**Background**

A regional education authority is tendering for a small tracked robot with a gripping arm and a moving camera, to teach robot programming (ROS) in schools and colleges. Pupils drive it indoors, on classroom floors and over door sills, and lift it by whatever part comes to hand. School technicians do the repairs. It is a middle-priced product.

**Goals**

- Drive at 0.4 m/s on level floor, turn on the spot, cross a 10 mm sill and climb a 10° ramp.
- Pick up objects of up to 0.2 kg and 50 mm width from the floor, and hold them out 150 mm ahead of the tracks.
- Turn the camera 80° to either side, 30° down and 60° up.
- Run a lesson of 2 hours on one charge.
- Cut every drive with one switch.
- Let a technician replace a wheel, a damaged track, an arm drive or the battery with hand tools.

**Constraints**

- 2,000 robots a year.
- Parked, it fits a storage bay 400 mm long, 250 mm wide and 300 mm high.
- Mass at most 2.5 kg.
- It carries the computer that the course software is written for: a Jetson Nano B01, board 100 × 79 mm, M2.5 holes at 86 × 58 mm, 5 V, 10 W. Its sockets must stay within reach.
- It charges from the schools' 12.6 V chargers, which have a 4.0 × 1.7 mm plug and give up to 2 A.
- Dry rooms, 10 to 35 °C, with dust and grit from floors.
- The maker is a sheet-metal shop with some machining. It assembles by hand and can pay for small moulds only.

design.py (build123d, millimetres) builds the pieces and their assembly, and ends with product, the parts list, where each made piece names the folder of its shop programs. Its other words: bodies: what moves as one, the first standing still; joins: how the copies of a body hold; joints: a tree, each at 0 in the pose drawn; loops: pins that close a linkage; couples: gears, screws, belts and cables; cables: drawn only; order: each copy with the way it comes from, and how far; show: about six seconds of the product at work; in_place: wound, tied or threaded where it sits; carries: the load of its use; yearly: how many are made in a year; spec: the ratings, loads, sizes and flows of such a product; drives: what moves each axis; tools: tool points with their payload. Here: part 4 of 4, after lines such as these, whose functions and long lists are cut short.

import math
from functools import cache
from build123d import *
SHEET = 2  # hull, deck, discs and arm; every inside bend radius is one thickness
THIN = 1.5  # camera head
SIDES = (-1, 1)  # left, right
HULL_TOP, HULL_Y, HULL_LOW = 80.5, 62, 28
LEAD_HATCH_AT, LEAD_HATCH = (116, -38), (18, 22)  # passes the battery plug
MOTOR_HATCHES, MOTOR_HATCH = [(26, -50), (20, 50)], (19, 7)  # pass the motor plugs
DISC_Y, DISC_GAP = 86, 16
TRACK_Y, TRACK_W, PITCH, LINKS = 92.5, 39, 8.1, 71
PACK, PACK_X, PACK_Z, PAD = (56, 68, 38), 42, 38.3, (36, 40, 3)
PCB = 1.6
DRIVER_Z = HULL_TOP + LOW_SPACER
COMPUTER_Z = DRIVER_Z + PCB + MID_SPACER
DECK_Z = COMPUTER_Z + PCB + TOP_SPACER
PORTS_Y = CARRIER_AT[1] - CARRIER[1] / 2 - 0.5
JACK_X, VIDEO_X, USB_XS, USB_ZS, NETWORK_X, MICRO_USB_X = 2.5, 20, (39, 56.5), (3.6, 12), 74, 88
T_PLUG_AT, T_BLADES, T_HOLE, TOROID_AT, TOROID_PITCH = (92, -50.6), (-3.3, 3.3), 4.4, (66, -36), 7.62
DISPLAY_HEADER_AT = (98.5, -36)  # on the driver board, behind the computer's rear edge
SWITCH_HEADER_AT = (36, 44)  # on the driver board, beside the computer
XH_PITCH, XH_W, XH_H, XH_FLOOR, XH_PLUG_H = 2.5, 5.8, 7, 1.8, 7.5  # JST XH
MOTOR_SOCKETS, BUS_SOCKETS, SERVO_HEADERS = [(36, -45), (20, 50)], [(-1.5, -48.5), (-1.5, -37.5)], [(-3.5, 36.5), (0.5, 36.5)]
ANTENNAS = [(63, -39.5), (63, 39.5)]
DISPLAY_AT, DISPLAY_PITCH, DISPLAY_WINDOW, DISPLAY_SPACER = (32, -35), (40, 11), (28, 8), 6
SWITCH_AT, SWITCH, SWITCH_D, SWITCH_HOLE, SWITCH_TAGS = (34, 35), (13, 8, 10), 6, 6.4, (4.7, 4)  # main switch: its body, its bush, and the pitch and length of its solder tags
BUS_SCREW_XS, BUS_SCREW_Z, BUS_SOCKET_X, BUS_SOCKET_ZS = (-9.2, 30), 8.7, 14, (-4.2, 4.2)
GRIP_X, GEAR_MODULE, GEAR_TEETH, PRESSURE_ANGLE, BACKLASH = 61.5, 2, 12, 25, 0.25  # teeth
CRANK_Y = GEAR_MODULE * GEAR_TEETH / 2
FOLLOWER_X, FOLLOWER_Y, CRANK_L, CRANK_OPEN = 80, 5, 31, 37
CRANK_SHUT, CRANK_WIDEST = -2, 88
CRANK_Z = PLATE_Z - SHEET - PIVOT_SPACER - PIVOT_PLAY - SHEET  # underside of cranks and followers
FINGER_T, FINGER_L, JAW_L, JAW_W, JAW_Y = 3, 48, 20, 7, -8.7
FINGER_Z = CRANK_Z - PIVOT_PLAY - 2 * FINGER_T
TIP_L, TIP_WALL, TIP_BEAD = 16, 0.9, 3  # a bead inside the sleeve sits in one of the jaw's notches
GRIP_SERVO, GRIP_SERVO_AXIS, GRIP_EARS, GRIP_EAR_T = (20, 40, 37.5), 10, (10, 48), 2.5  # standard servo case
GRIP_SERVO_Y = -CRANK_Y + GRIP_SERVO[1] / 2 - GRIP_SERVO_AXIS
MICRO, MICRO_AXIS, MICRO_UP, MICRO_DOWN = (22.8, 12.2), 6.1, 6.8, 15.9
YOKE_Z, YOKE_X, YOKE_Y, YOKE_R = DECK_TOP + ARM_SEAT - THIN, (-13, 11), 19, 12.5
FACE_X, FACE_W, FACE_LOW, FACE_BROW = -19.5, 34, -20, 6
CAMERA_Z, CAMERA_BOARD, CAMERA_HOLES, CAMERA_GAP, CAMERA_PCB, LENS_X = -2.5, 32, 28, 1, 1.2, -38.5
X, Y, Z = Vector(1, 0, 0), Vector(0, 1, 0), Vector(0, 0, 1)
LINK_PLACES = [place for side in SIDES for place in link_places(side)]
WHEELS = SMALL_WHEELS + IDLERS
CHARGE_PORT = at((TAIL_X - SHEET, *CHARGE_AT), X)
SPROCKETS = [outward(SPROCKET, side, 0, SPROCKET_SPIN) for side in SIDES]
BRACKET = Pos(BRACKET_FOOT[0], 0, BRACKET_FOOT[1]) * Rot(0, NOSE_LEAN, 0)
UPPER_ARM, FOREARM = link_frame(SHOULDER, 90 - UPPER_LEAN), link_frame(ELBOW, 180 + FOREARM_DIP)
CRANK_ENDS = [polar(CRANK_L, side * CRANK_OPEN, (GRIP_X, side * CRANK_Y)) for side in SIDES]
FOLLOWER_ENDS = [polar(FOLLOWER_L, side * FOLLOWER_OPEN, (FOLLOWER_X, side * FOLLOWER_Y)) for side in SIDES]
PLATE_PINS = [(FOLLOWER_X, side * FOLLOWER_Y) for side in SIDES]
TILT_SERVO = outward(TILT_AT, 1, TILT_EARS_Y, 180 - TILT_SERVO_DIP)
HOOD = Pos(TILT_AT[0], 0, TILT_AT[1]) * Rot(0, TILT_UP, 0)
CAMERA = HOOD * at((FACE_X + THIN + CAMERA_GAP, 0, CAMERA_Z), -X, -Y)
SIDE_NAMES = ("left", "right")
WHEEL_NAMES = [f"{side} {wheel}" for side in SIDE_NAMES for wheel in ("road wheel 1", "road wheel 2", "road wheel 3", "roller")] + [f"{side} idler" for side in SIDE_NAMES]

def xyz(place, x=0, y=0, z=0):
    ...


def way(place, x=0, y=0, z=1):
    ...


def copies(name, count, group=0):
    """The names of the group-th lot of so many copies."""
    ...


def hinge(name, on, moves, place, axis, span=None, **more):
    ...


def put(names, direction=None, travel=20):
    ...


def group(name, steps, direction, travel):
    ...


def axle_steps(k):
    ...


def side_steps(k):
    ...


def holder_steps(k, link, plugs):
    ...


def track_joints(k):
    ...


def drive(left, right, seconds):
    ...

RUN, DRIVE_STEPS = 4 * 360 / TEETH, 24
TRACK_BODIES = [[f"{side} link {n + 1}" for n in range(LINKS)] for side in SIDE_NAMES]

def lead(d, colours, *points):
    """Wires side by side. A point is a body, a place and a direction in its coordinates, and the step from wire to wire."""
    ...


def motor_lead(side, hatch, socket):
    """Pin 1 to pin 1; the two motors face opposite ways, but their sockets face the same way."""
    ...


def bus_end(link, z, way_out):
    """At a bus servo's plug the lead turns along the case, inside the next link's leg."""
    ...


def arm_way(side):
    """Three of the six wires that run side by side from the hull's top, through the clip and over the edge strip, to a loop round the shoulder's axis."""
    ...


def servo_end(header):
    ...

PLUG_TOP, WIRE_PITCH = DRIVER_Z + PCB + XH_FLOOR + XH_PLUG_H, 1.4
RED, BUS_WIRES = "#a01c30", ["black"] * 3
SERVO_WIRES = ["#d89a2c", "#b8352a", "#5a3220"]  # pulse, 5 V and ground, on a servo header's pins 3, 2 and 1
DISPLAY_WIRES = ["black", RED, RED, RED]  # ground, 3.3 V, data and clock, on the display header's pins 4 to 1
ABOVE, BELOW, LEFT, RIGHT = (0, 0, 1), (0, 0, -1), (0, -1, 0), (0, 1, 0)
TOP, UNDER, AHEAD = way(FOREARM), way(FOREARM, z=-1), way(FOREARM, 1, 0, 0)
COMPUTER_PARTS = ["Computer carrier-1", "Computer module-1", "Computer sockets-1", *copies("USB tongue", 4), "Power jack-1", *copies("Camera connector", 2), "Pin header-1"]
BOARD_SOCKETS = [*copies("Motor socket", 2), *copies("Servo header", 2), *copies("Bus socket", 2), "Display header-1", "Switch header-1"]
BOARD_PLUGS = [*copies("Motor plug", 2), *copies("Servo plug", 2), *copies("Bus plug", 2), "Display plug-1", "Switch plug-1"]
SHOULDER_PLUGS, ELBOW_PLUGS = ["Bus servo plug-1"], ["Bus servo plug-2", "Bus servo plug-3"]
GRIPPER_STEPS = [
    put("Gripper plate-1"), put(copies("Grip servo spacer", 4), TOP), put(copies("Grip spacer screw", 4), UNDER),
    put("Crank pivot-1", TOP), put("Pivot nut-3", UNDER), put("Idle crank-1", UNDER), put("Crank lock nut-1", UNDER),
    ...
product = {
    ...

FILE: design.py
    "joints": [
        *[hinge(f"{side} track", "hull", f"{side} sprocket", xyz(place, z=HULL_Y), LEFT) for side, place in zip(SIDE_NAMES, SPROCKETS)],
        *[hinge(name, "hull", name, xyz(place, z=DISC_Y + SHEET + DISC_GAP / 2), LEFT) for name, place in zip(WHEEL_NAMES, WHEELS)],
        *track_joints(0), *track_joints(1),
        # Shoulder and elbow have 225 and 240 of their servo's 300 degrees; the controller must keep them from poses where the arm meets the hull or the stack.
        hinge("shoulder", "hull", "upper arm", xyz(UPPER_ARM), LEFT, [-10, 215]),
        hinge("elbow", "upper arm", "forearm", xyz(FOREARM), LEFT, [-228, 12]),
        # The widest opening is 60. The tips meet 4 degrees before the range ends; the servo is sent on past that, which takes up backlash and play and gives the grip its force.
        hinge("grip", "forearm", "drive crank", xyz(FOREARM, GRIP_X, -CRANK_Y, CRANK_Z), UNDER, [CRANK_SHUT - CRANK_OPEN, CRANK_WIDEST - CRANK_OPEN]),
        hinge("idle crank", "forearm", "idle crank", xyz(FOREARM, GRIP_X, CRANK_Y, CRANK_Z), UNDER),
        *[hinge(f"{side} finger", crank, f"{side} finger", xyz(FOREARM, *p, CRANK_Z), TOP) for side, crank, p in zip(SIDE_NAMES[::-1], ("drive crank", "idle crank"), CRANK_ENDS)],
        *[hinge(f"{side} follower", "forearm", f"{side} follower", xyz(FOREARM, *p, CRANK_Z), TOP) for side, p in zip(SIDE_NAMES[::-1], PLATE_PINS)],
        hinge("pan", "hull", "yoke", [0, 0, YOKE_Z], ABOVE, [-90, 90]),
        hinge("tilt", "yoke", "camera", xyz(HOOD), RIGHT, [-45, 65]),
    ],
    "loops": [{"between": [f"{side} follower", f"{side} finger"], "at": xyz(FOREARM, *p, CRANK_Z), "axis": TOP} for side, p in zip(SIDE_NAMES[::-1], FOLLOWER_ENDS)]
             + [{"between": [links[-1], links[0]], "at": xyz(LINK_PLACES[k * LINKS]), "axis": LEFT} for k, links in enumerate(TRACK_BODIES)],
    "couples": [{"follows": "idle crank", "drive": "grip", "ratio": -1, "between": ["Idle crank-1", "Drive crank-1"]}],
    "drives": [
        *[{"joint": f"{side} track", "by": [f"Gearmotor-{k + 1}", f"Gearmotor shaft-{k + 1}"], "rated": 0.3, "peak": 0.8, "speed": 1230} for k, side in enumerate(SIDE_NAMES)],
        *[{"joint": joint, "by": [f"Bus servo case-{k + 1}", f"Bus servo output-{k + 1}"], "rated": 0.75, "peak": 1.5, "speed": 250} for k, joint in enumerate(("shoulder", "elbow"))],
        {"joint": "grip", "by": ["Grip servo case-1", "Grip servo output-1"], "rated": 0.3, "peak": 0.6, "speed": 250},
        *[{"joint": joint, "by": [f"Micro servo case-{k + 1}", f"Micro servo output-{k + 1}"], "rated": 0.06, "peak": 0.18, "speed": 600} for k, joint in enumerate(("pan", "tilt"))],
    ],
    "tools": [{"on": "Gripper plate-1", "at": xyz(FOREARM, CRANK_ENDS[0][0] + FINGER_L - TIP_L / 2, 0, FINGER_Z + FINGER_T), "payload_kg": 0.2}],
    # Rails: 12.6 V from the pack through the 10 A fuse and the main switch's transistor, which cuts every drive; 9.8 A with all seven drives stalled at once.
    #   The main switch on the deck only turns that transistor on, so the drives also stop if its lead comes off.
    #   5.1 V 4 A (XL4015) for the computer; 5 V 2 A (AP63205) for the camera head; 3.3 V 0.3 A (AMS1117) for the controller;
    #   two rails of 7.4 V 4 A (an XL4015 each, with its own current limit) for the arm.
    # Track motors: a bridge of four 30 V MOSFETs each on 12.6 V, with a TC4426 gate driver, dead time, brake and a 2.6 A resettable fuse; 2.3 A at stall, through 3 A plugs.
    #   Hall encoders on 3.3 V into the controller's timers; one six-wire lead each.
    # Arm: servos with their own drivers and angle sensors on one serial wire. The shoulder (2 A at stall) has one 7.4 V rail and one lead;
    #   elbow and gripper (2 and 0.9 A) are chained on the other; the plugs bear 3 A.
    # Pan and tilt: 5 V and a pulse wire each, 0.7 A at stall. Computer: 3 A on two of the ribbon's 2 A wires, and a serial line.
    # Camera: USB. Display: the computer's 3.3 V and I2C come down the ribbon to a socket on the driver board. Antennas: coaxial leads to the wireless card.
    # The pack charges from the socket in the rear wall, through its own fuse, which holds 2 A at 50 deg C, and its protection board.
    "cables": [
        *lead(2.2, [RED, "black"], ("hull", (PACK_X + PACK[0] / 2, -28.5, 60), X, (0, 2.4, 0)), ("hull", (100, -33, 68.5), (1, -0.2, 0.1), (0, 2.4, 0)),
              ("hull", (*LEAD_HATCH_AT, HULL_TOP), Z, (0, 2.4, 0)), ("hull", (109, -41, 108), (-0.3, -0.3, 1), (2.4, 0, 0)),
              ("hull", (100, -48, 120), (-1, -0.4, 0), (1, -2.4, 0)), ("hull", (*T_PLUG_AT, DRIVER_Z + PCB + 16.5), -Z, (2 * T_BLADES[1], 0, 0))),
        *lead(1.4, [RED, "black"], ("hull", (PACK_X + PACK[0] / 2, -28.5, 54), X, (0, 1.6, 0)), ("hull", (101, -24, 65), (1, 0.1, 0.4), (0, 1.6, 0)),
              ("hull", xyz(CHARGE_PORT, z=-12), X, (0, 3, 0))),
        *[wire for route in zip(SIDES, MOTOR_HATCHES, MOTOR_SOCKETS) for wire in motor_lead(*route)],
        *lead(1.3, BUS_WIRES, ("hull", (*BUS_SOCKETS[0], PLUG_TOP), Z, (0, XH_PITCH, 0)), ("hull", (-7, -48, PLUG_TOP + 5), -X, (0, 2, 0)),
              ("hull", (-13, -46, 98), -Z, (0, 1.4, 0)), ("hull", (-8, -32, 85), Y, (0, 0, 1.4)), ("hull", (-14, -12, 85), (-0.5, 1, 0), (0, 0, 1.4)), *arm_way(-1),
              ("upper arm", (37, -20.5, 15.5), (0.7, 1, 0), (1, -1, 0)), ("upper arm", (44, -9, 9), (0, 1, -1), (1.4, 0, 0)), ("upper arm", (44, 5, -8), (0, 1, -1), (1.4, 0, 0)),
              ("upper arm", (35, 15.5, -15), (-1, 0.4, 0), (0, 0, -1.4)), *bus_end("upper arm", BUS_SOCKET_ZS[0], -1)),
        *lead(1.3, BUS_WIRES, ("hull", (*BUS_SOCKETS[1], PLUG_TOP), Z, (0, XH_PITCH, 0)), ("hull", (-6, -36.5, PLUG_TOP + 5), (-1, 0.3, 0), (0, 2, 0)),
              ("hull", (-9.5, -30, 98), (0, 0.7, -1), (0, 1.4, 1)), ("hull", (-15, -8, 91), (-0.3, 1, 0), (0, 0, 1.4)), *arm_way(1),
              ("upper arm", (40, -23.5, 15.5), (0.7, 1, 0), (1, -1, 0)), ("upper arm", (50, -12, 23), (0.5, 0.7, 0.7), (1.4, 0, 0)), ("upper arm", (56, 1, 30), (0.1, 1, 0), (1.4, 0, 0)),
              ("upper arm", (55, 12, 18), (-0.1, 0.3, -1), (1.4, 0, 0)),  # this bight is what the lead winds round the elbow's horn
              ("upper arm", (52, 16, -4), (0.3, 0.2, -1), (1.4, 0, 0)), ("forearm", (25, 17.5, -6), (-1, 0, 0.6), (0, 0, 1.4)), *bus_end("forearm", BUS_SOCKET_ZS[0], -1)),
        *lead(1.3, BUS_WIRES, *bus_end("forearm", BUS_SOCKET_ZS[1], 1), ("forearm", (33, 18.5, 3.5), X, (0, 0, 1.4)), ("forearm", (44, 22, 12), (0.5, 0.3, 1), (-1.4, 0, 0)),
              ("forearm", (55, 26, 27), (1, 0, 1), (-1.4, 0, 0)), ("forearm", (GRIP_X, GRIP_SERVO_Y + GRIP_SERVO[1] / 2 + 1, 33.5), -Y, (-1.4, 0, 0))),
        *lead(1.1, SERVO_WIRES, ("hull", (0, -MICRO_AXIS, DECK_Z - 6), -Y, (1.2, 0, 0)), ("hull", (6, -21, DECK_Z - 5), X, (0, 0, 1.2)), ("hull", (13, -12, DECK_Z - 7), Y, (0, 0, 1.2)),
              ("hull", (10, 24, 142), (-0.2, 1, -0.3), (0, 0, 1.2)), ("hull", (1, 37, 134), (-1, 0.2, -1), (0, 1.2, 0)), *servo_end(SERVO_HEADERS[0])),
        *lead(1.1, SERVO_WIRES, ("yoke", xyz(TILT_SERVO, MICRO_AXIS, 0, -13), way(TILT_SERVO, 1, 0, 0), (0, 1.2, 0)), ("yoke", (-16, -3, 207.5), X, (0, 1.2, 0)),
              ("yoke", (4, 0, 190), (1, 0, -1), (0, 1.2, 0)), ("hull", (28, 6, 174), (1, 0, -1), (0, 1.2, 0)), ("hull", (32, 19, DECK_Z), (0.2, 0.6, -1), (0, 1.2, 0)),
              ("hull", (50, 35, 148), Y, (0, 0, 1.2)), ("hull", (36, 43, 145), -X, (0, 0, 1.2)), ("hull", (12, 37, 139), (-1, -0.1, -0.5), (0, 1.2, 0)), *servo_end(SERVO_HEADERS[1])),
        *lead(2.6, ["black"], ("camera", (FACE_X + THIN + CAMERA_GAP + CAMERA_PCB + 2.8, 0, CAMERA_Z + 10), (1, -0.4, 0.9)), ("camera", (3, -9, 14), (1, -0.2, -0.2)),
              ("yoke", (6, -9, 190), (1, 0, -1)), ("hull", (27, -8, 174), (1, 0, -1)), ("hull", (33, -3, DECK_Z), (0, 0.6, -1)),
              ("hull", (45, 14, 146), X), ("hull", (57, 0, 145), -Y), ("hull", (44, -18, 142), (-1, -1, -0.1)), ("hull", (37, -34, 140), -Y),
              ("hull", (USB_XS[0], PORTS_Y - 2.5, COMPUTER_Z + PCB + USB_ZS[1] + 3.2), -Z)),
        *lead(1.2, DISPLAY_WIRES, ("hull", (DISPLAY_AT[0] + 12, DISPLAY_AT[1], DECK_Z - DISPLAY_SPACER - PCB - 3), -Z, (0, 2.54, 0)),
              ("hull", (56, -28, 136), (1, 0.3, -0.3), (0, 1.4, 0)), ("hull", (76, -28, 128.6), X, (0, 1.4, 0)), ("hull", (90, -32, 124), (1, -0.4, -0.8), (0, 1.4, 0)),
              *[("hull", (*DISPLAY_HEADER_AT, z), -Z, (0, XH_PITCH, 0)) for z in (COMPUTER_Z, PLUG_TOP)]),
        *lead(1.2, ["black"] * 2, ("hull", (*SWITCH_AT, DECK_Z - SWITCH[2] - SWITCH_TAGS[1]), -Z, (SWITCH_TAGS[0], 0, 0)), ("hull", (39, 45, 123), -Z, (1.4, 0, 0)),
              ("hull", (*SWITCH_HEADER_AT, PLUG_TOP), -Z, (XH_PITCH, 0, 0))),
        *lead(1.1, ["black"], ("hull", (*ANTENNAS[0], DECK_Z - 18), -Z), ("hull", (57, -34, 133), (-1, 1, 0)), ("hull", (11, -20, 125), (-1, 0.6, -0.2)),
              ("hull", (6.3, -2, 121), Y), ("hull", (15, 10, COMPUTER_Z + PCB + 4.5), X)),
        *lead(1.1, ["black"], ("hull", (*ANTENNAS[1], DECK_Z - 18), -Z), ("hull", (48, 38, 122), (-1, 0, -0.4)), ("hull", (34, 25, COMPUTER_Z + PCB + 4.5), -Y)),
    ],
    # Set screws, root screws, axle and idler screws and the screws of a horn go in with threadlocker. A sprocket screw has a dry nylon patch instead,
    # since liquid threadlocker cracks ABS. A wheel's bearings go in with retaining compound, which cures after its axle screw is tight.
    "order": [
        put("Hull-1"), {"put": ["Battery lead grommet-1", *copies("Motor lead grommet", 2)], "in_place": "threaded"}, put(copies("Tray screw", 3), ABOVE),
        put("Nose strip-1", way(BRACKET, z=-1), 10), {"put": ["Lead clip-1"], "path": [way(BRACKET, 5, 0, 0), [0, 0, -60]]},
        *axle_steps(0), *axle_steps(1),
        # The upper arm goes on before the idlers and tracks, which stand in line with its horn screws.
        put("Arm bracket-1", way(BRACKET, -1, 0, 0)), put(copies("Bracket screw", 4), way(BRACKET, -1, 0, 0)), put(copies("Bracket nut", 4), way(BRACKET, 1, 0, 0), 8),
        *group("upper arm", [*holder_steps(0, UPPER_ARM, SHOULDER_PLUGS), put("Upper link-1", way(UPPER_ARM, 1, 0, 0)),
                             *[put(copies(name, 4), way(UPPER_ARM, 1, 0, 0)) for name in ("End washer", "End screw")]], (-1, 0, 0), 50),
        put(copies("Horn screw", 4, 0), RIGHT, 10), put(copies("Horn screw", 4, 1), LEFT, 10),
        *side_steps(0), *side_steps(1),
        put(copies("Pillar shim", 2), ABOVE), put(copies("Pillar", 2), ABOVE), put(copies("Pillar screw", 2), BELOW),
        put(copies("Low spacer", 4), ABOVE), put(copies("Low spacer screw", 4), BELOW, 8),
        *group("battery", [put("Battery tray-1"), put("Battery-1", ABOVE, 45), put("Battery pad-1", ABOVE)], BELOW, 70), put(copies("Tray nut", 3), BELOW),
        {"put": ["Charge socket-1"], "path": [[-47, 0, 0], [0, 0, -70]]}, put("Charge nut-1", X),
        *group("driver", [put("Driver board-1"), put(["Box header-1", "Toroid-1", "T connector-1", *BOARD_SOCKETS], ABOVE)], ABOVE, 80),
        put(copies("Middle spacer", 4), ABOVE), put(["Ribbon plug-1", *BOARD_PLUGS], ABOVE), put([*COMPUTER_PARTS, *copies("Module screw", 2)], ABOVE, 60),
        put(copies("Top spacer", 2), ABOVE), put(copies("Computer screw", 2), ABOVE), put("Ribbon plug-2", ABOVE),
        {"put": ["Ribbon-1"], "in_place": "threaded"},  # it comes crimped to its two plugs and is bent to reach
        put(["Receiver-1", "Camera plug-1"], LEFT),
        *group("deck", [put("Deck-1"), put(copies("Display spacer", 4), BELOW), put(copies("Upper display screw", 4), ABOVE), put("Display-1", BELOW), put(copies("Lower display screw", 4), BELOW),
                        *[put([f"Antenna socket-{n}", f"Antenna boot-{n}"], BELOW) for n in (1, 2)], put(copies("Antenna nut", 2), ABOVE), put("Main switch-1", BELOW), put("Switch nut-1", ABOVE),
                        put(["Micro servo case-1", "Micro servo output-1"], ABOVE), put(copies("Pan servo screw", 2), ABOVE), put(copies("Pan servo nut", 2), BELOW)], ABOVE, 40),
        put(copies("Front deck screw", 2), ABOVE), put(copies("Rear deck screw", 2), ABOVE),
        *group("yoke", [put("Yoke-1"), put("Micro horn-1", ABOVE, 45), put(copies("Micro horn screw", 2), ABOVE)], ABOVE, 20), put("Spline screw-1", ABOVE),
        {"group": "tilt servo", "steps": [put(["Micro servo case-2", "Micro servo output-2"]), put(copies("Tilt servo spacer", 2), RIGHT), put(copies("Tilt servo screw", 2), LEFT)]},
        {"put": ["@tilt servo"], "path": [[0, -6, 0], way(TILT_SERVO, 0, 40, 0)]}, put(copies("Tilt cheek screw", 2), RIGHT),
        {"group": "camera", "steps": [put("Camera hood-1"), put(copies("Camera screw", 4), way(CAMERA)), put(copies("Camera spacer", 4), way(CAMERA, z=-1), 8),
                                      {"put": ["Camera-1", "Lens-1"], "path": [way(CAMERA, z=-25), way(HOOD, z=-50)]}, put(copies("Camera nut", 4), way(CAMERA, z=-1), 6)]},
        {"put": ["@camera"], "path": [[0, 1.6, 0], way(HOOD, -30, 0, 40)]},
        put("Micro horn-2", RIGHT), put(["Spline screw-2", *copies("Micro horn screw", 2, 1)], RIGHT), put("Tilt bush-1", LEFT), put("Tilt bush screw-1", LEFT),
        {"put": ["Tilt bush nut-1"], "path": [[0, 4.5, 0], [45, 0, -10]]},
        put(copies("Antenna", 2), ABOVE),
        *group("forearm", [*holder_steps(1, FOREARM, ELBOW_PLUGS), *group("wrist", [put("Wrist bracket-1"), put(copies("Wrist nut", 2), UNDER)], AHEAD, 20),
                           *[put(copies(name, 2, 2), AHEAD) for name in ("End washer", "End screw")],
                           *group("gripper", GRIPPER_STEPS, AHEAD, 30), put(copies("Wrist screw", 2), TOP)], (-0.6, 0, 0.8), 60),
        put(copies("Elbow horn screw", 4, 0), RIGHT, 10), put(copies("Elbow horn screw", 4, 1), LEFT, 10), put("Battery plug-1", ABOVE),
    ],
    "show": [
        *drive((0, RUN), (0, RUN), 1.2),
        {"move": {"pan": 40, "tilt": -25, "grip": 46}, "seconds": 0.8},
        {"move": {"shoulder": 62, "elbow": -75, "pan": 0}, "seconds": 1.2},
        {"move": {"grip": -19}, "seconds": 0.6},
        {"move": {"shoulder": 10, "elbow": -70, "tilt": 20, "pan": -55}, "seconds": 1.2},
        *drive((RUN, 0), (RUN, RUN), 1.2),
    ],
    "carries": [{"on": copies("Upper finger plate", 2), "newtons": 2}],
    "spec": {"size": [None, 226.4, None], "grams": 2100, "volts": 12.6, "run_hours": 2},
}
